**Hand-over note: visit to a hunting outfitter**

They want a folding pocket knife that carries disposable scalpel blades, for skinning and dressing game. Their guides are tired of sharpening in the field, and usually have one hand on the animal. They expect to take 2,000 a year.

**Blade.** It must take the No. 24 blade on the No. 4 fitting. Nominal sizes are 55 x 11 x 0.4 mm, with the heel cut at 30 degrees. I estimate the slot at 24 mm long: 4 mm wide for the first 13 mm, then 2 mm. I didn't have ISO 7740 to hand. Blades are changed in the field without tools or loose pieces.

**Size.** Folded, it goes in a belt pouch: at most 100 x 28 x 14 mm over everything but the cord. At most 65 g with blade and cord.

**Use**
- The hand that holds it opens it. Starting it should take 3 to 12 N, oiled or dry, so that it neither falls open nor sticks.
- It locks open. It must stand 40 N at the middle of the edge in cutting, and 40 N at the same place on the back without folding.
- Unlocking should take 5 to 15 N of thumb force, so that a tight grip doesn't do it.
- Folded, the edge and point lie at least 3 mm inside the handle's outline, and 1 mm clear of anything that could dull them.
- It gets blood, fat and rain, is rinsed under a tap and is often put away wet.
- They tie on their own 4 mm cord, doubled through the handle.

**Looks.** Dark green, with a touch of orange.

**Our side.** We are a small knife workshop. This number pays for no dies or moulds. A few minutes of hand fitting per knife is acceptable.

The designer's answer:

**What 40 N on the edge does at the pivot**

I measure from the pivot with the knife shut: X toward the tail, Y toward the spine. The middle of the blade's slanted heel sits 14 mm behind the pivot, which leaves room for the tang. The middle of the 28 mm edge is then 55 mm away, and 40 N there makes 2.2 Nm. Cutting drives the carrier against its open stop. A push on the back drives it against the lock. These two cases size the metal, and the finger and thumb forces size the springs.

**Folding a 55 mm blade into 100 mm**

The point lies at X = 69. Behind it come about 2.4 mm of air and the leg of a backspacer, which ends at 79.2. The rounded nose is 11.6 mm ahead of the pivot, so the knife is 90.8 mm long.

Across the pivot I stack a 2.5 mm tang, 0.5 mm gaps, 1.2 mm steel liners and 2.7 mm laminate scales: 11.3 mm, or 11.9 over the pivot collars. Solid steel sides would do without scales, but replacing the laminate adds about 25 g (1,576 mm² x 2.4 mm x 6.5 g/cm³, per side). Even one such side takes a 55 g knife to 80 g, against a limit of 65.

**Getting it open with one finger**

A thumb stud is the usual answer. Here the folded carrier's bar lies wholly between the liners, so a stud would need a cut-out in the handle. I use a tab on the tang instead. It stands 6 mm above the spine, adds no piece, and becomes a finger guard when open.

The knife needs a resistance that lets go suddenly, so that the finger's stored effort throws the blade round. A 1.5 mm ball with a hard carbon coating sits in a spring leaf and drops into a 1.38 mm hole in the tang. The leaf holds the ball only lengthwise, so the useful lever is the ball's depth below the pivot. A ball level with the pivot would hold far less; this one is 7 mm below.

The leaf gives about 1.2 N/mm at the ball and presses with 3.7 N in the hole. The rim meets the ball at 67 degrees. With friction of 0.15, the tab needs 3.7 x tan(67 + 8.5) x 7/14 = 7 N.

Plain washers would drag more as the pivot is tightened. The swing has little to spare: the finger gives an estimated 30 mJ, and the sliding ball alone takes 4.3 N x 0.15 x 31 mm = 20 mJ. I therefore use two caged ball bearings. Their 1 mm balls need pockets only 0.5 mm deep, which leaves the tang a bore 1.5 mm long.

**Locking where the tab has to pass**

A back lock needs a bar in the spine just behind the tang. The tab swings down through that very space. A leaf cut from one liner lies beside the tab's path, so a liner lock wins.

The leaf springs behind the tang onto a 7.5 degree ramp. It wedges as long as friction exceeds tan 7.5 = 0.13. The same ramp multiplies errors 7.6 times, so no sensible tolerance would set the leaf's cover. Each ramp keeps 0.15 mm of stock and is ground to its own handle. First touch is at 0.8 mm of the tang's 2.5.

The thumb reaches the leaf through a 1 mm relief in the front scale and its liner, 25 to 41 mm behind the pivot. A 0.4 mm pocket in the back scale lets the leaf's ball clear the tang too, then stops the leaf.

**One pin for both ends of the swing**

A 2 mm hardened pin stands 6 mm from the pivot and runs in a half-ring slot in the tang. Its ends stop the carrier 180 degrees apart. The pin also takes the closing blow, so the edge touches nothing. In cutting it carries 2,200/6 = 367 N, or 58 MPa in shear across two sections. Bending governs, at 367/2 x 1.73/0.785 = about 400 MPa, which a hardened pin stands. The pivot carries 327 N, or 54 MPa on the 4 x 1.5 mm bore.

**Holding the blade without a tool**

A clamp screw would need a driver, so I cut a bayonet into the carrier. The blade's narrow slot slides into two 0.45 mm grooves, and its heel snaps down behind a 0.7 mm step. A 0.2 mm pad keeps the heel sprung against rattle. For removal, the heel overhangs a nick in the carrier by 2.6 mm and is lifted there.

The slot's limits are unknown, so the bayonet is cut small: 23.7 mm long, 3.8 and 1.9 wide. Cutting puts 40 x 35/23 = 61 N on the bayonet's nose, 17 mm from the start of the narrow bar. The 4.5 x 1.0 mm base alone would see about 300 MPa, which is low for hardened steel.

**Cut from stock, with one bend**

- Scales: dark green canvas phenolic, routed from sheet. At least 0.8 mm stays under the screw heads.
- Liners: full-hard 301 strip, laser-cut. Holes that locate something are finished by cutting tools. The strip's hardness makes the leaf a spring without heat treatment. Only the leaf is bent, to set its free tip 3.7 mm inward.
- Carrier: 420 stainless plate, laser-cut, milled and slit, then hardened to 54 HRC. Inside corners need cutter radii, and the grooves need room for a 10 mm saw.
- Backspacer: 304 plate, milled to 3.5 mm, which is the tang plus both gaps, so the liners stay parallel. Its upper corner stands out behind the slanted tail and holds the cord's eye.
- Pivot barrel, pivot screw and sleeves: turned from 303 bar.
- Collars: turned from 6061-T6 and anodised orange.

Blades, bearings, stop pin, coated ball, M2 screws and cord are bought.

**Building up from the front scale**

1. Seat a collar in the front scale, put the barrel through both, then add the plain liner.
2. Press two sleeves into the backspacer and fasten it with the front screws.
3. Add the stop pin, a bearing, the carrier and the second bearing.
4. Press the ball into the lock liner. Lay on that liner and the back scale, and drive the rear screws.
5. Fit the second collar and the pivot screw. Run the screw in until side play just disappears.
6. Take the carrier out, grind its ramp until the leaf seats, and keep that pair together. Then fix the pivot screw with threadlocker.
7. Fit the blade with the knife locked open, and tie on the cord.

**Check against the hand-over note**

- Folded size: met, at 90.8 x 25.0 x 11.9 mm against 100 x 28 x 14.
- Mass: met, at about 55 g of the 65 allowed, before the catch.
- 40 N in cutting: met by calculation for carrier, pin and pivot; the liners' pin holes see 367/(2 x 2 x 1.2) = 76 MPa. The thin bought blade is to be tested.
- 40 N on the back: missed when the ramp is greasy, and to be tested when it is clean. The leaf takes 2,200/8 = 275 N. As a strut it should buckle near 20 x 190,000 x 0.52/64² = 480 N, but only if the wedge holds its tip. Grease on the ramp could bring friction below 0.13. A lightly sprung catch must slip behind the open leaf and block it, at the cost of one more piece; on a slippery ramp it has to hold 275 x 0.13 = 36 N. A strong spring on the catch would rub on the leaf and could hold it off the ramp. Its place, its spring and the way the thumb frees it together with the leaf have still to be worked out.
- Opening force: met by calculation, at 7 N oiled and 9 N dry. With a bare steel ball, a dry friction of 0.3 would give about 17 N, and the ball and its hole would need oil after each rinsing. A smaller hole would let go sooner, but leave the finger too little stored effort for the swing. The ball's hard carbon coating is therefore specified to slide dry at 0.2 or less: 3.7 x tan(67 + 11.3) x 7/14 = 9 N to start, and 4.3 x 0.2 x 31 = 27 mJ for the swing. A hole at its upper limit of 1.40 mm raises the start to 3.7 x tan(69 + 11.3) x 7/14 = 10.8 N. To stay below 12 N, the leaf's bend must then hold its force within a tenth. The coating's dry friction is to be measured. Whether the flick always carries the blade to the stop is to be tested.
- Unlocking force: not shown. The leaf alone stays within 5 to 15 N, but the ramp's drag and the catch come on top. With a relief close behind the pivot, 54 mm from the leaf's root, 4.4 N would do. A stiffer leaf would cure this, but its ball would drag more on a swing with little energy to spare. The relief therefore lies 43 to 27 mm from the root. At its front end the thumb needs at least 4.4 x 54/43 = 5.5 N. At its rear end, a leaf of even width would need 4.4 x 54² x (182 - 54)/(27² x (182 - 27)) = 14.5 N, where 182 is three times the ball's distance from the root; this leaf is narrowest at the root and needs less. The force along the relief, with the drag of the wedged ramp, is to be measured. If it passes 15 N, the relief must end nearer the pivot.
- Edge and point: met, against 3 mm inside and 1 mm clear. The point is 4.2 mm inside the outline. The edge is 1.75 mm from the liners and 1.9 from the backspacer.
- Blade change: no tool or loose piece, but the fit is to be tested with bought blades before carriers are hardened. The small bayonet leaves 0.3 mm of end play in a slot of the estimated size, so the point can shift slightly when the load reverses.
- Wet use: the open back drains. Corrosion is to be tested, and the hardened carrier is the likeliest to spot.
- Cord: met; the eye, a rounded triangle of 9.5 x 8.5 mm, takes the 4 mm cord doubled.
- Colours: met, by green scales and orange collars.
- 2,000 a year: met without dies or moulds. Whether grinding a ramp takes only a few minutes is to be timed on the first knives.

One more point is open: the bearing balls run directly on the liners. Overtightening the pivot or prying with the blade will dent their tracks. The load that the tracks stand has to be worked out before release; if it is too low, hardened washers must go under the balls.

I haven't yet put the catch into the model below. It holds up the knife's release, for the fingers' sake.

design.py (build123d, millimetres) builds the pieces and their assembly, and ends with product, the parts list, where each made piece names the folder of its shop programs. Its other words: bodies: what moves as one, the first standing still; joins: how the copies of a body hold; joints: a tree, each at 0 in the pose drawn; after: joints that move first; holds_by: the pair that keeps a setting, or hand, or load; lifted: off the floor for this move; flexible: thin and springy; stops: copies that meet at the end of a range; order: each copy with the way it comes from, and how far; show: about six seconds of the product at work; in_place: wound, tied or threaded where it sits; limbs: a latch, tab or flap that bends as part of its piece; yearly: how many are made in a year; spec: the ratings, loads, sizes and flows of such a product; tolerances: datums, sizes and fits that matter, by piece.

FILE: design.py
"""Folding scalpel with a flipper tab and a liner lock, closed.

Flat pieces are drawn in the side view, about the pivot: X toward the tail, Y toward the spine,
Z toward the front scale.
"""
from math import asin, cos, degrees, hypot, radians, sin, sqrt, tan

from build123d import *


# Handle outline
LENGTH, HEIGHT = 91, 19
TOP = HEIGHT / 2
NOSE_X, NOSE_Y, NOSE_BACK, CORNER_R = -11.8, 3.3, 4.2, 2
TAIL_X, TAIL_R, TAIL_ANGLE = NOSE_X + LENGTH, 3.7, 40
RELIEF_FROM, RELIEF_TO, RELIEF_DEPTH, RELIEF_RUN, RELIEF_R = 25, 41, 1, 2, 3  # nearer the leaf's tip, too light a thumb would unlock it
SCREWS = [(61, 5.6), (TAIL_X - TAIL_R, TAIL_R - TOP)]

# Stack across the pivot
TANG, GAP, LINER, SCALE = 2.5, 0.5, 1.2, 2.7
SPACER = TANG + 2 * GAP
INNER = SPACER / 2
OUTER = INNER + LINER
CROWN, SCALE_EDGE_R = 1, 0.8
CROWN_R = (TOP**2 + CROWN**2) / (2 * CROWN)
SEAT, SCREW_SEAT = 1, 0.8  # laminate left under collars and under screw heads
LANDING_FROM, LANDING_TO, LANDING, LANDING_R = 0.5, 16, 0.6, 1.8  # bevel where the finger lands
LIGHTENING, LIGHTENING_D = [(x, 2) for x in range(20, 51, 10)], 5  # holes in the liners

# Pivot
PIVOT, PIVOT_PLAY = 4, 0.03
STEM = PIVOT - PIVOT_PLAY
COLLAR_D, COLLAR_H, COLLAR_FLOOR, COLLAR_BEVEL, COLLAR_LIP = 9, 2, 0.6, (1.1, 0.5), 0.2
COLLAR_BORE = 4.2
HEAD_D, HEAD_H, DOME = 5.5, 1.1, 0.3
SLIP = 0.1  # play of collars and heads in their seats
HEAD_Z = OUTER + SEAT + COLLAR_FLOOR
BARREL_L, KEY_L, KEY_FLAT, KEY_PLAY = 7.8, 2, 1.65, 0.05
KEY_R, KEY_HOLE_R = 1.2, 0.8  # the barrel's corners are rounder than those of its hole
PIVOT_THREAD, PIVOT_PITCH, BARREL_TAP, BARREL_DRILL = 2.5, 0.45, 5, 6.4
PILOT_L, THREAD_L, NECK_D, NECK_L, SOCKET_AF, SOCKET_DEPTH = 0.8, 4.7, 1.9, 1.1, 2.05, 1.2
SOCKET_PILOT, SOCKET_DRILL = 2.1, 1.5  # for a 2 mm hex key
BREAK = 0.2
BEARING_D, BEARING_BALL, BEARING_BALLS, CAGE = 7.8, 1, 12, 0.6  # small balls leave the tang a long bore
POCKET_D, POCKET_DEPTH = 8, BEARING_BALL - GAP

# Body screws, ISO 14580, and their sleeves
SCREW_HEAD_D, SCREW_HEAD_H, SCREW_HEAD_R, SCREW_BORE, T6, T6_DEPTH = 3.8, 1.55, 0.4, 4, 1.75, 0.8
SCREW_D, SCREW_PITCH, SCREW_L, SCREW_HOLE = 2, 0.4, 3, 2.2
SLEEVE_D, SLEEVE_HOLE, SLEEVE_END = 3.175, 3.145, 3.1  # 1/8 inch: pressed into the backspacer, ends free in the liners
SLEEVE_L, SLEEVE_LEAD = 2 * OUTER - 0.2, 0.3  # short, so that the screws clamp the liners

# Stop
SWING = 180
PIN_D, PIN_L, PIN_ORBIT, PIN_HOLE, SLOT_W = 2, 6, 6, 2.02, 2.4
PIN_LEAD, PIN_END_R, PIN_RECESS_D, PIN_RECESS = 0.35, 0.16, 2.2, 0.3

# Lock and detent
LOCK_X, LOCK_ANGLE = 5.6, 7.5
LOCK_FACE, LOCK_RELIEF = 3, 0.7
LOCK_COVER = 0.8  # at first touch; 1.25 once the wedge has taken up the play of pivot and pin
LOCK_FIT = 0.15  # left on the ramp, and ground off to fit each carrier to its own handle
LEAF_ROOT, LEAF_TOP, SLIT, TIP_GAP = 68, -3.9, 1.2, 2
LEAF_TAPER, LEAF_SET = 2, 3.7  # a soft leaf, set past the tang, so that it presses on ball and lock
LEAF_BEND = 56  # set ahead of the root, so that the pressed leaf doesn't bow into the carrier
LEAF_ROOM, LEAF_ROOM_R = 0.4, 1.5  # pocket behind the leaf, in the back scale
BALL_D, BALL_HOLE, BALL_PILOT, BALL_PROUD, BALL_AT = 1.5, 1.46, 1, 0.5, (7.2, -7)  # low, as the leaf holds it only lengthwise
DETENT_D, DETENT_TOL, DETENT_DEPTH = 1.38, 0.02, 0.8  # milled to size: the ball seats all round the rim, which sets the force on the tab
DIMPLE_R, DIMPLE = 2, 0.2  # lets the ball climb onto the tang
BALL_ORBIT = hypot(*BALL_AT)
BALL_SEAT = BALL_D / 2 - BALL_PROUD + sqrt(BALL_D**2 - BALL_PILOT**2) / 2  # the ball is pressed down onto this step
BALL_SINK = BALL_D / 2 - sqrt(BALL_D**2 - DETENT_D**2) / 2
BALL_LIFT = GAP - BALL_PROUD + BALL_SINK  # of the leaf at the ball, with the knife shut
LEAF_L, LEAF_CLOSED = LEAF_ROOT - LOCK_X, degrees(asin(BALL_LIFT / (LEAF_BEND - BALL_AT[0])))
TIP_LIFT = (LEAF_BEND - LOCK_X) * sin(radians(LEAF_CLOSED))
LEAF_FREE = degrees(asin(LEAF_SET / (LEAF_BEND - LOCK_X))) - LEAF_CLOSED
LEAF_SWING = asin((GAP + LOCK_COVER - TIP_LIFT) / LEAF_L)

# No. 24 blade with the No. 4 fitting of ISO 7740; its slot has estimated sizes, not the standard's own
BLADE_T, BLADE_L, BLADE_W, SHANK_W, HEEL_ANGLE = 0.4, 55, 11, 8.5, 30
EDGE_L, POINT_RISE, BACK_DROP, CHOIL, BEVEL_W = 28, 2, 16, 4, 1.2
HEEL_X, RAIL_Y = 14, -3
SLOT_FROM, SLOT_L, WIDE_L, WIDE_W, NARROW_W = HEEL_X + 5, 24, 13, 4, 2

# Bayonet, cut under size, so that a blade with a shorter or narrower slot or a longer heel still latches
RAIL_L, RAIL_W, WEB_W, HEEL_GAP = SLOT_L - 0.3, WIDE_W - 0.2, NARROW_W - 0.1, 1
GROOVE, SAW_D, STEP_H, BAR_W = 0.45, 10, 0.7, 4.5
FLARE_FROM, FLARE_TO, FLARE = 36, 40, 0.2  # the grooves' mouth takes the blade tilted, with its heel on the rail
PAD_H, PAD_L = 0.2, 1.2  # the heel is sprung on this pad, so that the blade doesn't rattle
RAIL_FRONT = SLOT_FROM + SLOT_L - NARROW_W / 2
RAIL_REAR = RAIL_FRONT - RAIL_L + (RAIL_W + WEB_W) / 2
GROOVE_FROM = SLOT_FROM + WIDE_L - 1
BLADE_SEAT = -GROOVE / 2

# Carrier
TANG_R, NOTCH_Y, NOTCH_R, BAR_FROM, BLEND_R, TAB_FOOT = 8.5, 3.5, 1, 26, 10, 7
NICK_X, NICK_DEPTH, NICK_R = 9, 4, 3  # nail nick: the heel overhangs it, and is lifted there
TAB_TOP, TAB_ANGLE, TAB_EDGE_R = 15.5, 55, 0.3
TAB = [(1.4, TAB_TOP, 2.5), (-1.7, TAB_TOP, 1.2), (-2.7, 10.5, 4.5)]  # corners: x, y, radius
LOCK_TOUCH = LEAF_ROOT - LEAF_L * cos(LEAF_SWING) + (TIP_LIFT + LINER / 2) * sin(LEAF_SWING)
RAMP_NEAR = LOCK_TOUCH + (TANG - LOCK_COVER) * tan(radians(LOCK_ANGLE))
RAMP_FAR = LOCK_TOUCH - LOCK_COVER * tan(radians(LOCK_ANGLE))
DIMPLE_AT = (-RAMP_FAR, sqrt(BALL_ORBIT**2 - RAMP_FAR**2))

# Backspacer
SPACER_FROM, SPACER_R = 54, 3
SPACER_INSIDE = [(SPACER_FROM, 4, 1.5), (62, 1.3, 6), (71.5, -3.5, 4), (71.5, -TOP, 1)]
EYE_R, EYE_RIM, EYE_L = 1.6, 2, 6.3

# Lanyard, in the frame of the product
CORD = 4
CORD_END = [(122, -6, 25.5), (120.3, -5.9, 21), (119.3, -6, 17), (118.1, -5.9, 13.5), (115.5, -5.5, 11.7), (112, -4.8, 11.8),
            (107.5, -4.4, 12.1)]
HITCH = [(102, -4.3, 12.4), (94.5, -4.2, 13.1), (87.1, -3.9, 14.2), (80.1, -3.1, 15.7), (74.8, -2.8, 15.3), (71.4, 0, 14.5),
         (71.6, 3.4, 16.5), (72.7, 2.8, 19.8), (73.2, -1, 20.6), (73.4, -4.7, 19), (74, -7.1, 15.8), (75.4, -7.5, 12),
         (78.7, -5.8, 8.2), (81.2, -1.5, 7.4), (80.9, 2.2, 9.1), (78.2, 3.5, 11), (75.2, 1.3, 11.6), (75.7, -2.1, 11.3),
         (79, -3.5, 11.6), (83.1, -3.8, 10.9), (88.6, -4.1, 9), (95.5, -4.7, 7.7)]
KNOT = [(102, -6, 8.4), (107.5, -7.4, 9.2), (112, -8.7, 9.5), (116.5, -9.2, 9.1), (120.6, -7.6, 9.6), (121.9, -3.9, 11.7),
        (118.9, -1.6, 14.4), (115.1, -3.9, 15.9), (114.9, -8, 15.7), (118.3, -10.2, 14.7), (122.2, -8.6, 14.9),
        (123.2, -4.4, 16.5), (120, -1.7, 18.7), (116.3, -3.7, 20.1), (116, -8.2, 19.9), (119.5, -10.1, 19), (123.1, -8.7, 19.2),
        (124.5, -4.7, 20.8)]

BASE = (Align.CENTER, Align.CENTER, Align.MIN)


def rounded(corners):
    """A face through corners (x, y, radius)."""
    with BuildSketch() as shape:
        Polygon(*[c[:2] for c in corners], align=None)
        for x, y, r in corners:
            if r:
                fillet(shape.vertices().sort_by_distance((x, y, 0))[0], r)
    face = shape.face()
    return face if face.normal_at().Z > 0 else -face


def stadium(x0, x1, y, width):
    """A round-ended bar between the centres x0 and x1."""
    with BuildSketch() as shape:
        with Locations(((x0 + x1) / 2, y)):
            SlotCenterToCenter(x1 - x0, width)
    return shape.face()


def handle_outline(relief):
    slope = tan(radians(TAIL_ANGLE))
    point = SCREWS[1][0] + TAIL_R / tan(radians(TAIL_ANGLE / 2))
    notch = [(RELIEF_FROM, -TOP, CORNER_R), (RELIEF_FROM + RELIEF_RUN, RELIEF_DEPTH - TOP, RELIEF_R),
             (RELIEF_TO - RELIEF_RUN, RELIEF_DEPTH - TOP, RELIEF_R), (RELIEF_TO, -TOP, CORNER_R)]
    return rounded([(NOSE_X, NOSE_Y, CORNER_R), (NOSE_X + NOSE_BACK, -TOP, CORNER_R), *(notch if relief else []),
                    (point, -TOP, TAIL_R), (point - HEIGHT / slope, TOP, CORNER_R), (NOSE_X + NOSE_BACK, TOP, CORNER_R)])


def make_scale(relief):
    with BuildPart() as part:
        extrude(handle_outline(relief), SCALE + 1)
        with BuildSketch(Plane.YZ):
            with Locations((0, SCALE - CROWN_R)):
                Circle(CROWN_R)
        extrude(amount=LENGTH, both=True, mode=Mode.INTERSECT)
        fillet(part.faces().sort_by(Axis.Z)[-1].edges(), SCALE_EDGE_R)
        with Locations((0, 0, SCALE + 1)):
            CounterBoreHole((PIVOT + SLIP) / 2, (COLLAR_D + SLIP) / 2, SCALE + 1 - SEAT)
        with Locations(*[(x, y, SCALE + 1) for x, y in SCREWS]):
            CounterBoreHole(SCREW_HOLE / 2, SCREW_BORE / 2, SCALE + 1 - SCREW_SEAT)
        with Locations((-PIN_ORBIT, 0)):
            Cylinder(PIN_RECESS_D / 2, PIN_RECESS, align=BASE, mode=Mode.SUBTRACT)
    return part.part


def make_front_scale():
    return make_scale(relief=True)


def leaf_room():
    """Front, rear and top of the pocket behind the leaf; it is open to the belly."""
    return LOCK_X - TIP_GAP / 2, LEAF_ROOT + LEAF_ROOM_R, LEAF_TOP + SLIT / 2


def make_back_scale():
    front, rear, top = leaf_room()
    room = rounded([(front, -HEIGHT, 0), (rear, -HEIGHT, 0), (rear, top, LEAF_ROOM_R), (front, top, LEAF_ROOM_R)])
    with BuildPart() as part:
        add(make_scale(relief=False).mirror(Plane.XY))
        extrude(room, -LEAF_ROOM, mode=Mode.SUBTRACT)
    return part.part


def liner_holes():
    with BuildSketch() as holes:
        with Locations(*SCREWS):
            Circle(SLEEVE_HOLE / 2)
        with Locations((-PIN_ORBIT, 0)):
            Circle(PIN_HOLE / 2)
        with Locations(*LIGHTENING):
            Circle(LIGHTENING_D / 2)
    return holes.sketch


def landing_bevel():
    """What a 90 degree cutter takes from the spine, below Z = 0."""
    return Solid.extrude_taper(-stadium(LANDING_FROM, LANDING_TO, TOP + LANDING_R - LANDING, 2 * LANDING_R), (0, 0, -LINER), 45)


def make_plain_liner():
    with BuildPart() as part:
        with BuildSketch():
            add(handle_outline(relief=True))
            add(liner_holes(), mode=Mode.SUBTRACT)
            Circle(PIVOT / 2, mode=Mode.SUBTRACT)
        extrude(amount=LINER)
        add(landing_bevel().mirror(Plane.XY), mode=Mode.SUBTRACT)
    return part.part


def lock_outline(tip=LOCK_X):
    """The lock liner with the slit that frees its leaf; only the lowest part of the tip meets the tang."""
    front, end, step = LOCK_X - TIP_GAP, LEAF_ROOT + 2 * SLIT, LOCK_FACE - TOP
    low, high = LEAF_TOP - LEAF_TAPER, LEAF_TOP + SLIT
    slit = rounded([(front, -TOP - 1, 0), (tip, -TOP - 1, 0), (tip, step, 0), (LOCK_X + LOCK_RELIEF, step + 1, 0),
                    (LOCK_X + LOCK_RELIEF, LEAF_TOP, 1), (LEAF_ROOT, low, 0), (end, low, 0), (end, high, 0), (front, high, 2)])
    return (handle_outline(relief=False) - slit - Pos(end, (low + high) / 2) * Face(Wire.make_circle((high - low) / 2))).face()


def key_section(flat, corner):
    """The pivot's round with one flat."""
    with BuildSketch() as key:
        Circle(PIVOT / 2)
        split(bisect_by=Plane.XZ.offset(-flat))
        fillet([v for v in key.vertices() if v.Y > 1], corner)
    return key.face()


def key_hole():
    return key_section(KEY_FLAT + KEY_PLAY, KEY_HOLE_R)


def leaf_place():
    """From the flat to the leaf as it sits in the closed knife."""
    return Pos(LEAF_BEND, 0) * Rot(Y=LEAF_CLOSED) * Pos(-LEAF_BEND, 0)


def make_lock_liner():
    tip = LOCK_X - TIP_GAP / 2
    zone = rounded([(tip, -HEIGHT, 0), (LEAF_BEND, -HEIGHT, 0), (LEAF_BEND, LEAF_TOP, 0), (tip, LEAF_TOP, 0)])
    with BuildSketch() as flat:
        add(lock_outline())
        add([key_hole(), liner_holes()], mode=Mode.SUBTRACT)
        with Locations(BALL_AT):
            Circle(BALL_PILOT / 2, mode=Mode.SUBTRACT)
    plate, leaf = flat.sketch - zone, leaf_place() * (flat.sketch & zone)
    with BuildPart() as part:
        extrude(plate, LINER, dir=(0, 0, 1))
        extrude(leaf, LINER, dir=(0, 0, 1))
        with Locations(leaf_place() * Pos(*BALL_AT, LINER)):
            Cylinder(BALL_HOLE / 2, 2 * BALL_SEAT, mode=Mode.SUBTRACT)
        add(landing_bevel().moved(Pos(Z=LINER)), mode=Mode.SUBTRACT)
    return part.part


def carrier_outline(ramp=RAMP_NEAR):
    low, high, nose = RAIL_Y - BAR_W / 2, RAIL_Y + BAR_W / 2, RAIL_FRONT + BAR_W / 2
    foot = TAB[0][0] + (TAB_TOP - TAB_FOOT) / tan(radians(TAB_ANGLE))
    return rounded([(-TANG_R, -TANG_R, TANG_R), (NICK_X, -TANG_R, CORNER_R), (NICK_X + NICK_DEPTH, NICK_DEPTH - TANG_R, NICK_R),
                    (RAIL_REAR, low, BLEND_R), (nose, low, CORNER_R),
                    (nose, high, CORNER_R), (BAR_FROM, high, BLEND_R), (foot, TAB_FOOT, BLEND_R / 2), *TAB,
                    (-ramp, TOP, 0), (-ramp, NOTCH_Y, NOTCH_R), (-TANG_R, NOTCH_Y, NOTCH_R)])


def stop_slot():
    """Half a ring; its ends meet the pin with the knife shut and open."""
    spare = degrees((SLOT_W - PIN_D) / 2 / PIN_ORBIT)
    with BuildSketch() as slot:
        SlotArc(Edge.make_circle(PIN_ORBIT, start_angle=180 + spare, end_angle=180 + SWING - spare), SLOT_W)
    return slot.face()


def heel_x(y):
    return HEEL_X + (y - RAIL_Y) * tan(radians(HEEL_ANGLE))


def make_carrier():
    face, far, roof = TANG / 2, RAIL_FRONT + SAW_D, BLADE_SEAT + GROOVE
    rail, web = stadium(RAIL_REAR, RAIL_FRONT, RAIL_Y, RAIL_W), stadium(RAIL_REAR, RAIL_FRONT, RAIL_Y, WEB_W)
    pad, seat = [rounded([(heel_x(-TOP) + x, -TOP, 0), (far, -TOP, 0), (far, TOP, 0), (heel_x(TOP) + x, TOP, 0)]) for x in (-HEEL_GAP, PAD_L)]
    (tang, tab), slot = carrier_outline().split(Plane.XZ.offset(-TANG_R), Keep.BOTH), stop_slot()
    with BuildPart() as part:
        extrude(tab, face, both=True)
        fillet([e for side in part.faces().filter_by(Plane.XY) for e in side.edges() if e.center().Y > TOP], TAB_EDGE_R)
        with BuildSketch():
            add(tang)
            add(slot, mode=Mode.SUBTRACT)
            Circle(PIVOT / 2, mode=Mode.SUBTRACT)
        extrude(amount=face, both=True)
        with Locations((0, 0, face), (0, 0, -face)):  # bearing pockets
            Cylinder(POCKET_D / 2, 2 * POCKET_DEPTH, mode=Mode.SUBTRACT)
        for floor, z in ((pad, BLADE_SEAT + PAD_H), (seat, BLADE_SEAT)):  # the blade's seat round the bayonet
            with BuildSketch(Plane.XY.offset(z)):
                add(floor)
                add(rail, mode=Mode.SUBTRACT)
            extrude(amount=TANG, mode=Mode.SUBTRACT)
        with BuildSketch(Plane.XY.offset(BLADE_SEAT)):  # grooves, with the saw's run-out
            with Locations((GROOVE_FROM, RAIL_Y)):
                Rectangle(far, SAW_D, align=(Align.MIN, Align.CENTER))
                with GridLocations(0, SAW_D + WEB_W, 1, 2):
                    Circle(SAW_D / 2)
            add(web, mode=Mode.SUBTRACT)
        extrude(amount=GROOVE, mode=Mode.SUBTRACT)
        with BuildSketch(Plane.XZ.offset(-RAIL_Y)):  # their flared mouth
            Polygon((FLARE_FROM, roof), (far, roof), (far, roof + FLARE), (FLARE_TO, roof + FLARE), align=None)
        extrude(amount=BAR_W, both=True, mode=Mode.SUBTRACT)
        extrude(web, face)
        with BuildSketch(Plane.XZ.offset(-RAIL_Y)):  # slope that the heel slides down
            Polygon((SLOT_FROM, BLADE_SEAT + STEP_H), (RAIL_FRONT, face), (SLOT_FROM, face), align=None)
        extrude(amount=BAR_W, both=True, mode=Mode.SUBTRACT)
        with BuildSketch(Plane.XZ.offset(-NOTCH_Y - NOTCH_R)):  # lock ramp
            Polygon((-RAMP_NEAR, face), (-RAMP_NEAR, -face), (-RAMP_FAR, -face), align=None)
        extrude(amount=-TOP, mode=Mode.SUBTRACT)
        with Locations((*BALL_AT, -face)):
            Cylinder(DETENT_D / 2, 2 * DETENT_DEPTH, mode=Mode.SUBTRACT)
        with Locations((*DIMPLE_AT, DIMPLE - DIMPLE_R - face)):
            Sphere(DIMPLE_R, mode=Mode.SUBTRACT)
    return part.part


def make_blade():
    back, point = RAIL_Y - SHANK_W / 2, HEEL_X + BLADE_L
    belly, fall = Vector(point - EDGE_L, back + BLADE_W), BLADE_W - POINT_RISE
    edge_r, shank = (EDGE_L**2 + fall**2) / (2 * fall), back + SHANK_W
    with BuildPart() as part:
        with BuildSketch():
            with BuildLine():
                Polyline(belly, (belly.X - CHOIL, shank), (heel_x(shank), shank), (heel_x(back), back),
                         (point - BACK_DROP, back), (point, back + POINT_RISE))
                RadiusArc(belly, (point, back + POINT_RISE), edge_r)
            make_face()
            with Locations((SLOT_FROM + WIDE_L / 2, RAIL_Y)):
                SlotOverall(WIDE_L, WIDE_W, mode=Mode.SUBTRACT)
            with Locations((SLOT_FROM + SLOT_L / 2, RAIL_Y)):
                SlotOverall(SLOT_L, NARROW_W, mode=Mode.SUBTRACT)
        extrude(amount=BLADE_T / 2, both=True)
        hub = Vector(belly.X, belly.Y - edge_r)
        with BuildSketch(Plane(hub, x_dir=Vector(1, 0).rotate(Axis.Z, 45), z_dir=Vector(1, 0).rotate(Axis.Z, -45))):
            Polygon((edge_r - 2 * BEVEL_W, BLADE_T), (edge_r - 0.01, 0), (edge_r - 2 * BEVEL_W, -BLADE_T),
                    (edge_r + 1, -BLADE_T), (edge_r + 1, BLADE_T), align=None)
        revolve(axis=Axis(hub, (0, 0, 1)), revolution_arc=55, mode=Mode.SUBTRACT)  # the edge's two bevels
    return part.part


def spacer_outline():
    return rounded([(TAIL_X, -TOP, TAIL_R), (TAIL_X, TOP, SPACER_R), (SPACER_FROM, TOP, CORNER_R), *SPACER_INSIDE])


def spacer_eye():
    x, y = TAIL_X - EYE_RIM - EYE_R, TOP - EYE_RIM - EYE_R
    with BuildSketch() as eye:
        Polygon((x, y), (x - EYE_L, y), (x, y - EYE_L * tan(radians(TAIL_ANGLE))), align=None)
        offset(amount=EYE_R)
    return eye.face()

def make_backspacer():
    with BuildPart() as part:
        with BuildSketch():
            add(spacer_outline())
            add(spacer_eye(), mode=Mode.SUBTRACT)
        extrude(amount=INNER, both=True)
        chamfer(part.edges().filter_by(Axis.Z, reverse=True), BREAK)
        with Locations(*SCREWS):
            Hole(SLEEVE_HOLE / 2)
    return part.part


def make_collar():
    r, (run, drop) = COLLAR_D / 2, COLLAR_BEVEL
    bore, recess = COLLAR_BORE / 2, (HEAD_D + SLIP) / 2
    with BuildPart() as part:
        with BuildSketch(Plane.XZ):
            Polygon((bore, 0), (r, 0), (r, COLLAR_H - drop), (r - run, COLLAR_H), (recess + COLLAR_LIP, COLLAR_H),
                    (recess, COLLAR_H - COLLAR_LIP), (recess, COLLAR_FLOOR), (bore, COLLAR_FLOOR), align=None)
        revolve()
    return part.part


def headed(shank):
    """A domed head on Z = 0, over a shank given as (r, z) from the head to the tip."""
    r = HEAD_D / 2
    with BuildPart() as part:
        with BuildSketch(Plane.XZ):
            with BuildLine():
                Polyline((r, HEAD_H), (r, 0), *shank, (0, shank[-1][1]), (0, HEAD_H + DOME))
                RadiusArc((0, HEAD_H + DOME), (r, HEAD_H), (r**2 + DOME**2) / (2 * DOME))
            make_face()
        revolve()
    return part.part

def drilled(d, depth):
    """A drilled hole from Z = 0 down, with its 118 degree point."""
    with BuildPart() as hole:
        with BuildSketch(Plane.XZ):
            Polygon((0, 0), (0, -depth - d / 2 / tan(radians(59))), (d / 2, -depth), (d / 2, 0), align=None)
        revolve()
    return hole.part


def make_pivot_barrel():
    r, key = STEM / 2, key_section(KEY_FLAT, KEY_R)
    with BuildPart() as part:
        add(headed([(r, 0), (r, BREAK - BARREL_L), (r - BREAK, -BARREL_L)]))
        with Locations(Location((0, 0, -BARREL_L), (180, 0, 0))):
            add(drilled(PIVOT_THREAD - PIVOT_PITCH, BARREL_DRILL), mode=Mode.SUBTRACT)
        with Locations((0, 0, -BARREL_L)):
            Cylinder(PIVOT_THREAD / 2, BARREL_TAP, align=BASE, mode=Mode.SUBTRACT)
        with BuildSketch(Plane.XY.offset(-BARREL_L)):  # the flat that keys it in the lock liner
            Circle(PIVOT)
            add(key, mode=Mode.SUBTRACT)
        extrude(amount=KEY_L, mode=Mode.SUBTRACT)
    return part.part


def make_pivot_screw():
    r, neck, tip, crest = PIVOT_THREAD / 2, -PILOT_L - NECK_L, -PILOT_L - THREAD_L, HEAD_H + DOME
    with BuildPart() as part:
        add(headed([(STEM / 2, 0), (STEM / 2, -PILOT_L), (NECK_D / 2, -PILOT_L), (NECK_D / 2, neck), (r, neck),
                    (r, tip + r - NECK_D / 2), (NECK_D / 2, tip)]))
        with BuildSketch(Plane.XY.offset(crest)):
            RegularPolygon(SOCKET_AF / 2, 6, major_radius=False)
        extrude(amount=-SOCKET_DEPTH, mode=Mode.SUBTRACT)
        with Locations((0, 0, crest)):
            Cylinder(SOCKET_PILOT / 2, 2 * SOCKET_DRILL, mode=Mode.SUBTRACT)
    return part.part


def make_sleeve():
    r, end, edge = SLEEVE_END / 2, SLEEVE_L / 2, BREAK / 2
    half = [(SLEEVE_D / 2, INNER - SLEEVE_LEAD), (r, INNER), (r, end - edge), (r - edge, end), (SCREW_D / 2, end)]
    with BuildPart() as part:
        with BuildSketch(Plane.XZ):
            Polygon(*half, *[(x, -z) for x, z in half[::-1]], align=None)
        revolve()
    return part.part


def make_body_screw():
    with BuildPart() as part:
        Cylinder(SCREW_HEAD_D / 2, SCREW_HEAD_H, align=BASE)
        fillet(part.edges().sort_by(Axis.Z)[-1], SCREW_HEAD_R)
        with Locations((0, 0, -SCREW_L)):
            Cylinder(SCREW_D / 2, SCREW_L, align=BASE)
        with BuildSketch(Plane.XY.offset(SCREW_HEAD_H)):  # six lobes, T6 of ISO 10664
            Circle(T6 / 2)
            with PolarLocations(0.55 * T6, 6, 30):
                Circle(0.19 * T6, mode=Mode.SUBTRACT)
        extrude(amount=-T6_DEPTH, mode=Mode.SUBTRACT)
    return part.part


def make_bearing():
    with BuildPart() as part:
        Cylinder(BEARING_D / 2, CAGE)
        Hole(PIVOT / 2)
        with PolarLocations((BEARING_D + PIVOT) / 4, BEARING_BALLS):
            Sphere(BEARING_BALL / 2)
    return part.part


def make_stop_pin():
    with BuildPart() as part:
        Cylinder(PIN_D / 2, PIN_L)
        fillet(part.edges().sort_by(Axis.Z)[-1], PIN_END_R)
        chamfer(part.edges().sort_by(Axis.Z)[0], PIN_LEAD * tan(radians(15)), PIN_LEAD, reference=part.faces().sort_by(Axis.Z)[0])
    return part.part


def make_detent_ball():
    with BuildPart() as part:
        Sphere(BALL_D / 2)
    return part.part


def make_lanyard():
    spans = 12
    with BuildPart() as part:
        with BuildLine():
            line = Spline(*CORD_END, *HITCH, *KNOT)
        with BuildSketch(Plane(line @ 0, z_dir=line % 0)):
            Circle(CORD / 2)
        sweep(path=Wire([line.trim(k / spans, (k + 1) / spans) for k in range(spans)]))
    return part.part


if __name__ == "__main__":
    side = Location(Plane.XZ.shift_origin((0, 0, TOP)))
    both = [side, side * Rot(X=180)]
    ball = leaf_place() * Pos(*BALL_AT, LINER + BALL_PROUD - BALL_D / 2)
    collar, bearing, sleeve, screw = make_collar(), make_bearing(), make_sleeve(), make_body_screw()
    assembly = Compound(children=[
        side * Pos(Z=OUTER) * make_front_scale(),  # Front scale-1
        side * Pos(Z=-OUTER) * make_back_scale(),  # Back scale-1
        side * Pos(Z=INNER) * make_plain_liner(),  # Plain liner-1
        side * Pos(Z=-OUTER) * make_lock_liner(),  # Lock liner-1
        side * make_backspacer(),  # Backspacer-1
        side * make_carrier(),  # Carrier-1
        side * make_blade(),  # Blade-1
        side * Pos(Z=HEAD_Z) * make_pivot_barrel(),  # Pivot barrel-1
        both[1] * Pos(Z=HEAD_Z) * make_pivot_screw(),  # Pivot screw-1
        *[p * Pos(Z=OUTER + SEAT) * collar for p in both],  # Collar
        *[p * Pos(Z=INNER - BEARING_BALL / 2) * bearing for p in both],  # Bearing
        side * Pos(-PIN_ORBIT, 0) * make_stop_pin(),  # Stop pin-1
        side * Pos(Z=-OUTER) * ball * make_detent_ball(),  # Detent ball-1
        *[side * Pos(*at) * sleeve for at in SCREWS],  # Sleeve
        *[side * Pos(*at) * Rot(X=a) * Pos(Z=OUTER + SCREW_SEAT) * screw for a in (0, 180) for at in SCREWS],  # Body screw
        Location() * make_lanyard(),  # Lanyard-1
    ])

FRONT, BACK = [0, -1, 0], [0, 1, 0]
LOCKED = degrees(LEAF_SWING)  # the leaf wedged on the ramp
FREED = -degrees(asin(BALL_SINK / (LEAF_ROOT - BALL_AT[0])))  # the ball riding on the tang
PRESSED = -degrees(asin((TIP_LIFT + LEAF_ROOM) / LEAF_L))  # the leaf thumbed against the back scale
product = {
    "name": "Folding scalpel with flipper and liner lock",
    "yearly": 2000,
    "pieces": {
        "Front scale": {"folder": "front_scale", "material": "phenolic laminate", "finish": "#4b5245 plastic"},
        "Back scale": {"folder": "back_scale", "material": "phenolic laminate", "finish": "#4b5245 plastic"},
        "Plain liner": {"folder": "plain_liner", "material": "stainless spring steel 301", "finish": "stainless steel"},
        "Lock liner": {"folder": "lock_liner", "material": "stainless spring steel 301", "finish": "stainless steel"},
        "Backspacer": {"folder": "backspacer", "material": "stainless steel 304", "finish": "stainless steel"},
        "Carrier": {"folder": "carrier", "material": "stainless steel 420", "finish": "stainless steel"},
        "Pivot barrel": {"folder": "pivot_barrel", "material": "stainless steel 303", "finish": "stainless steel",
                         "threads": [{"male": False, "d": PIVOT_THREAD, "pitch": PIVOT_PITCH, "from": [0, 0, -BARREL_L], "to": [0, 0, BARREL_TAP - BARREL_L]}]},
        "Pivot screw": {"folder": "pivot_screw", "material": "stainless steel 303", "finish": "stainless steel",
                        "threads": [{"male": True, "d": PIVOT_THREAD, "pitch": PIVOT_PITCH, "from": [0, 0, -PILOT_L - NECK_L], "to": [0, 0, -PILOT_L - THREAD_L]}]},
        "Collar": {"folder": "collar", "material": "aluminium 6061-T6", "finish": "#e8680f anodised aluminium"},
        "Sleeve": {"folder": "sleeve", "material": "stainless steel 303", "finish": "stainless steel"},
        "Blade": {"bought": "scalpel blade No. 24, ISO 7740 fitting No. 4", "material": "hardened stainless steel",
                  "finish": "polished steel", "grams": 1.2, "flexible": True},
        "Bearing": {"bought": "caged thrust ball bearing for knife pivots 4 x 7.8 x 1", "material": "hardened stainless steel",
                    "finish": "bronze", "grams": 0.2},
        "Stop pin": {"bought": "hardened dowel pin 2 m6 x 6, stainless, ISO 8734", "material": "hardened stainless steel",
                     "finish": "ground steel", "grams": 0.15},
        "Detent ball": {"bought": "BALL 1.5", "material": "hardened stainless steel"},  # order it with the hard carbon coating: a bare ball sticks when dry
        "Body screw": {"bought": "cheese head screw M2 x 3, hexalobular T6, stainless A2, ISO 14580", "material": "stainless steel 304",
                       "finish": "stainless steel", "grams": 0.2,
                       "threads": [{"male": True, "d": SCREW_D, "pitch": SCREW_PITCH, "from": [0, 0, 0], "to": [0, 0, -SCREW_L]}]},
        "Lanyard": {"bought": "braided nylon parachute cord 4 mm", "material": "nylon cord", "finish": "#a98c62 fabric", "grams": 2},
    },
    "bodies": {"handle": [], "carrier": ["Carrier-1", "Blade-1"]},
    "joins": [["Detent ball-1", "Lock liner-1", "press"], ["Blade-1", "Carrier-1", "snap"], ["Lanyard-1", "Backspacer-1", "tie"],
              ["Sleeve-1", "Backspacer-1", "press"], ["Sleeve-2", "Backspacer-1", "press"],
              ["Pivot screw-1", "Pivot barrel-1", "glue"]],
    "joints": [{"name": "flip", "type": "hinge", "on": "handle", "moves": "carrier", "at": [0, 0, TOP], "axis": BACK,
                "range": [0, SWING], "after": {"lock": FREED}, "lifted": True, "holds_by": ["Detent ball-1", "Carrier-1"]}],
    "limbs": [{"name": "lock", "of": "Lock liner-1", "box": [[LOCK_X - TIP_GAP / 2, -TOP - 1, -1], [LEAF_ROOT, LEAF_TOP + SLIT / 4, LINER + 1]],
               "at": [LEAF_ROOT, OUTER - LINER / 2, 0], "axis": [0, 0, 1], "range": [PRESSED, LOCKED], "after": {"flip": SWING},
               "with": ["Detent ball-1"]}],
    "stops": [{"joint": "flip", "at": 0, "between": ["Carrier-1", "Stop pin-1"]},
              {"joint": "flip", "at": SWING, "between": ["Carrier-1", "Stop pin-1"]},
              {"joint": "lock", "at": PRESSED, "between": ["lock", "Back scale-1"]},
              {"joint": "lock", "at": LOCKED, "between": ["lock", "Carrier-1"]}],
    "order": [
        {"put": ["Front scale-1"]},
        {"put": ["Collar-1"], "from": FRONT, "travel": 10},
        {"put": ["Pivot barrel-1"], "from": FRONT, "travel": 15},
        {"put": ["Plain liner-1"], "from": BACK, "travel": 15},
        {"group": "spacer", "steps": [{"put": ["Backspacer-1"]}, {"put": ["Sleeve-1", "Sleeve-2"], "from": BACK, "travel": 10}]},
        {"put": ["@spacer"], "from": BACK, "travel": 15},
        {"put": ["Body screw-1", "Body screw-2"], "from": FRONT, "travel": 10},
        {"put": ["Stop pin-1", "Bearing-1"], "from": BACK, "travel": 15},
        {"group": "carrier", "steps": [{"put": ["Carrier-1"]}, {"put": ["Blade-1"], "path": [[WIDE_L - 1, 0, 0], [0, -8, 0]]}]},
        {"put": ["@carrier"], "from": BACK, "travel": 15},
        {"put": ["Bearing-2"], "from": BACK, "travel": 15},
        {"group": "leaf", "steps": [{"put": ["Lock liner-1"]}, {"put": ["Detent ball-1"], "from": FRONT, "travel": 5}]},
        {"put": ["@leaf"], "from": BACK, "travel": 15},
        {"put": ["Back scale-1"], "from": BACK, "travel": 15},
        {"put": ["Body screw-3", "Body screw-4", "Collar-2"], "from": BACK, "travel": 10},
        {"put": ["Pivot screw-1"], "from": BACK, "travel": 15},
        {"put": ["Lanyard-1"], "in_place": "tied"},
    ],
    "show": [{"move": {"lock": FREED}, "seconds": 0.3}, {"move": {"flip": SWING}, "seconds": 1}, {"move": {"lock": LOCKED}, "seconds": 0.3},
             {"move": {"lock": LOCKED}, "seconds": 1.5}, {"move": {"lock": PRESSED}, "seconds": 0.7},
             {"move": {"flip": 0}, "seconds": 1.8}, {"move": {"lock": 0}, "seconds": 0.4}],
    "tolerances": {"Carrier": {"features": [{"at": [*BALL_AT, (DETENT_DEPTH - TANG) / 2], "size": [-DETENT_TOL, DETENT_TOL]}]}},
    "spec": {"grams": 55, "loads": [{"joint": "flip", "newton_metres": 2.2}]},  # 40 N on the middle of the edge
}
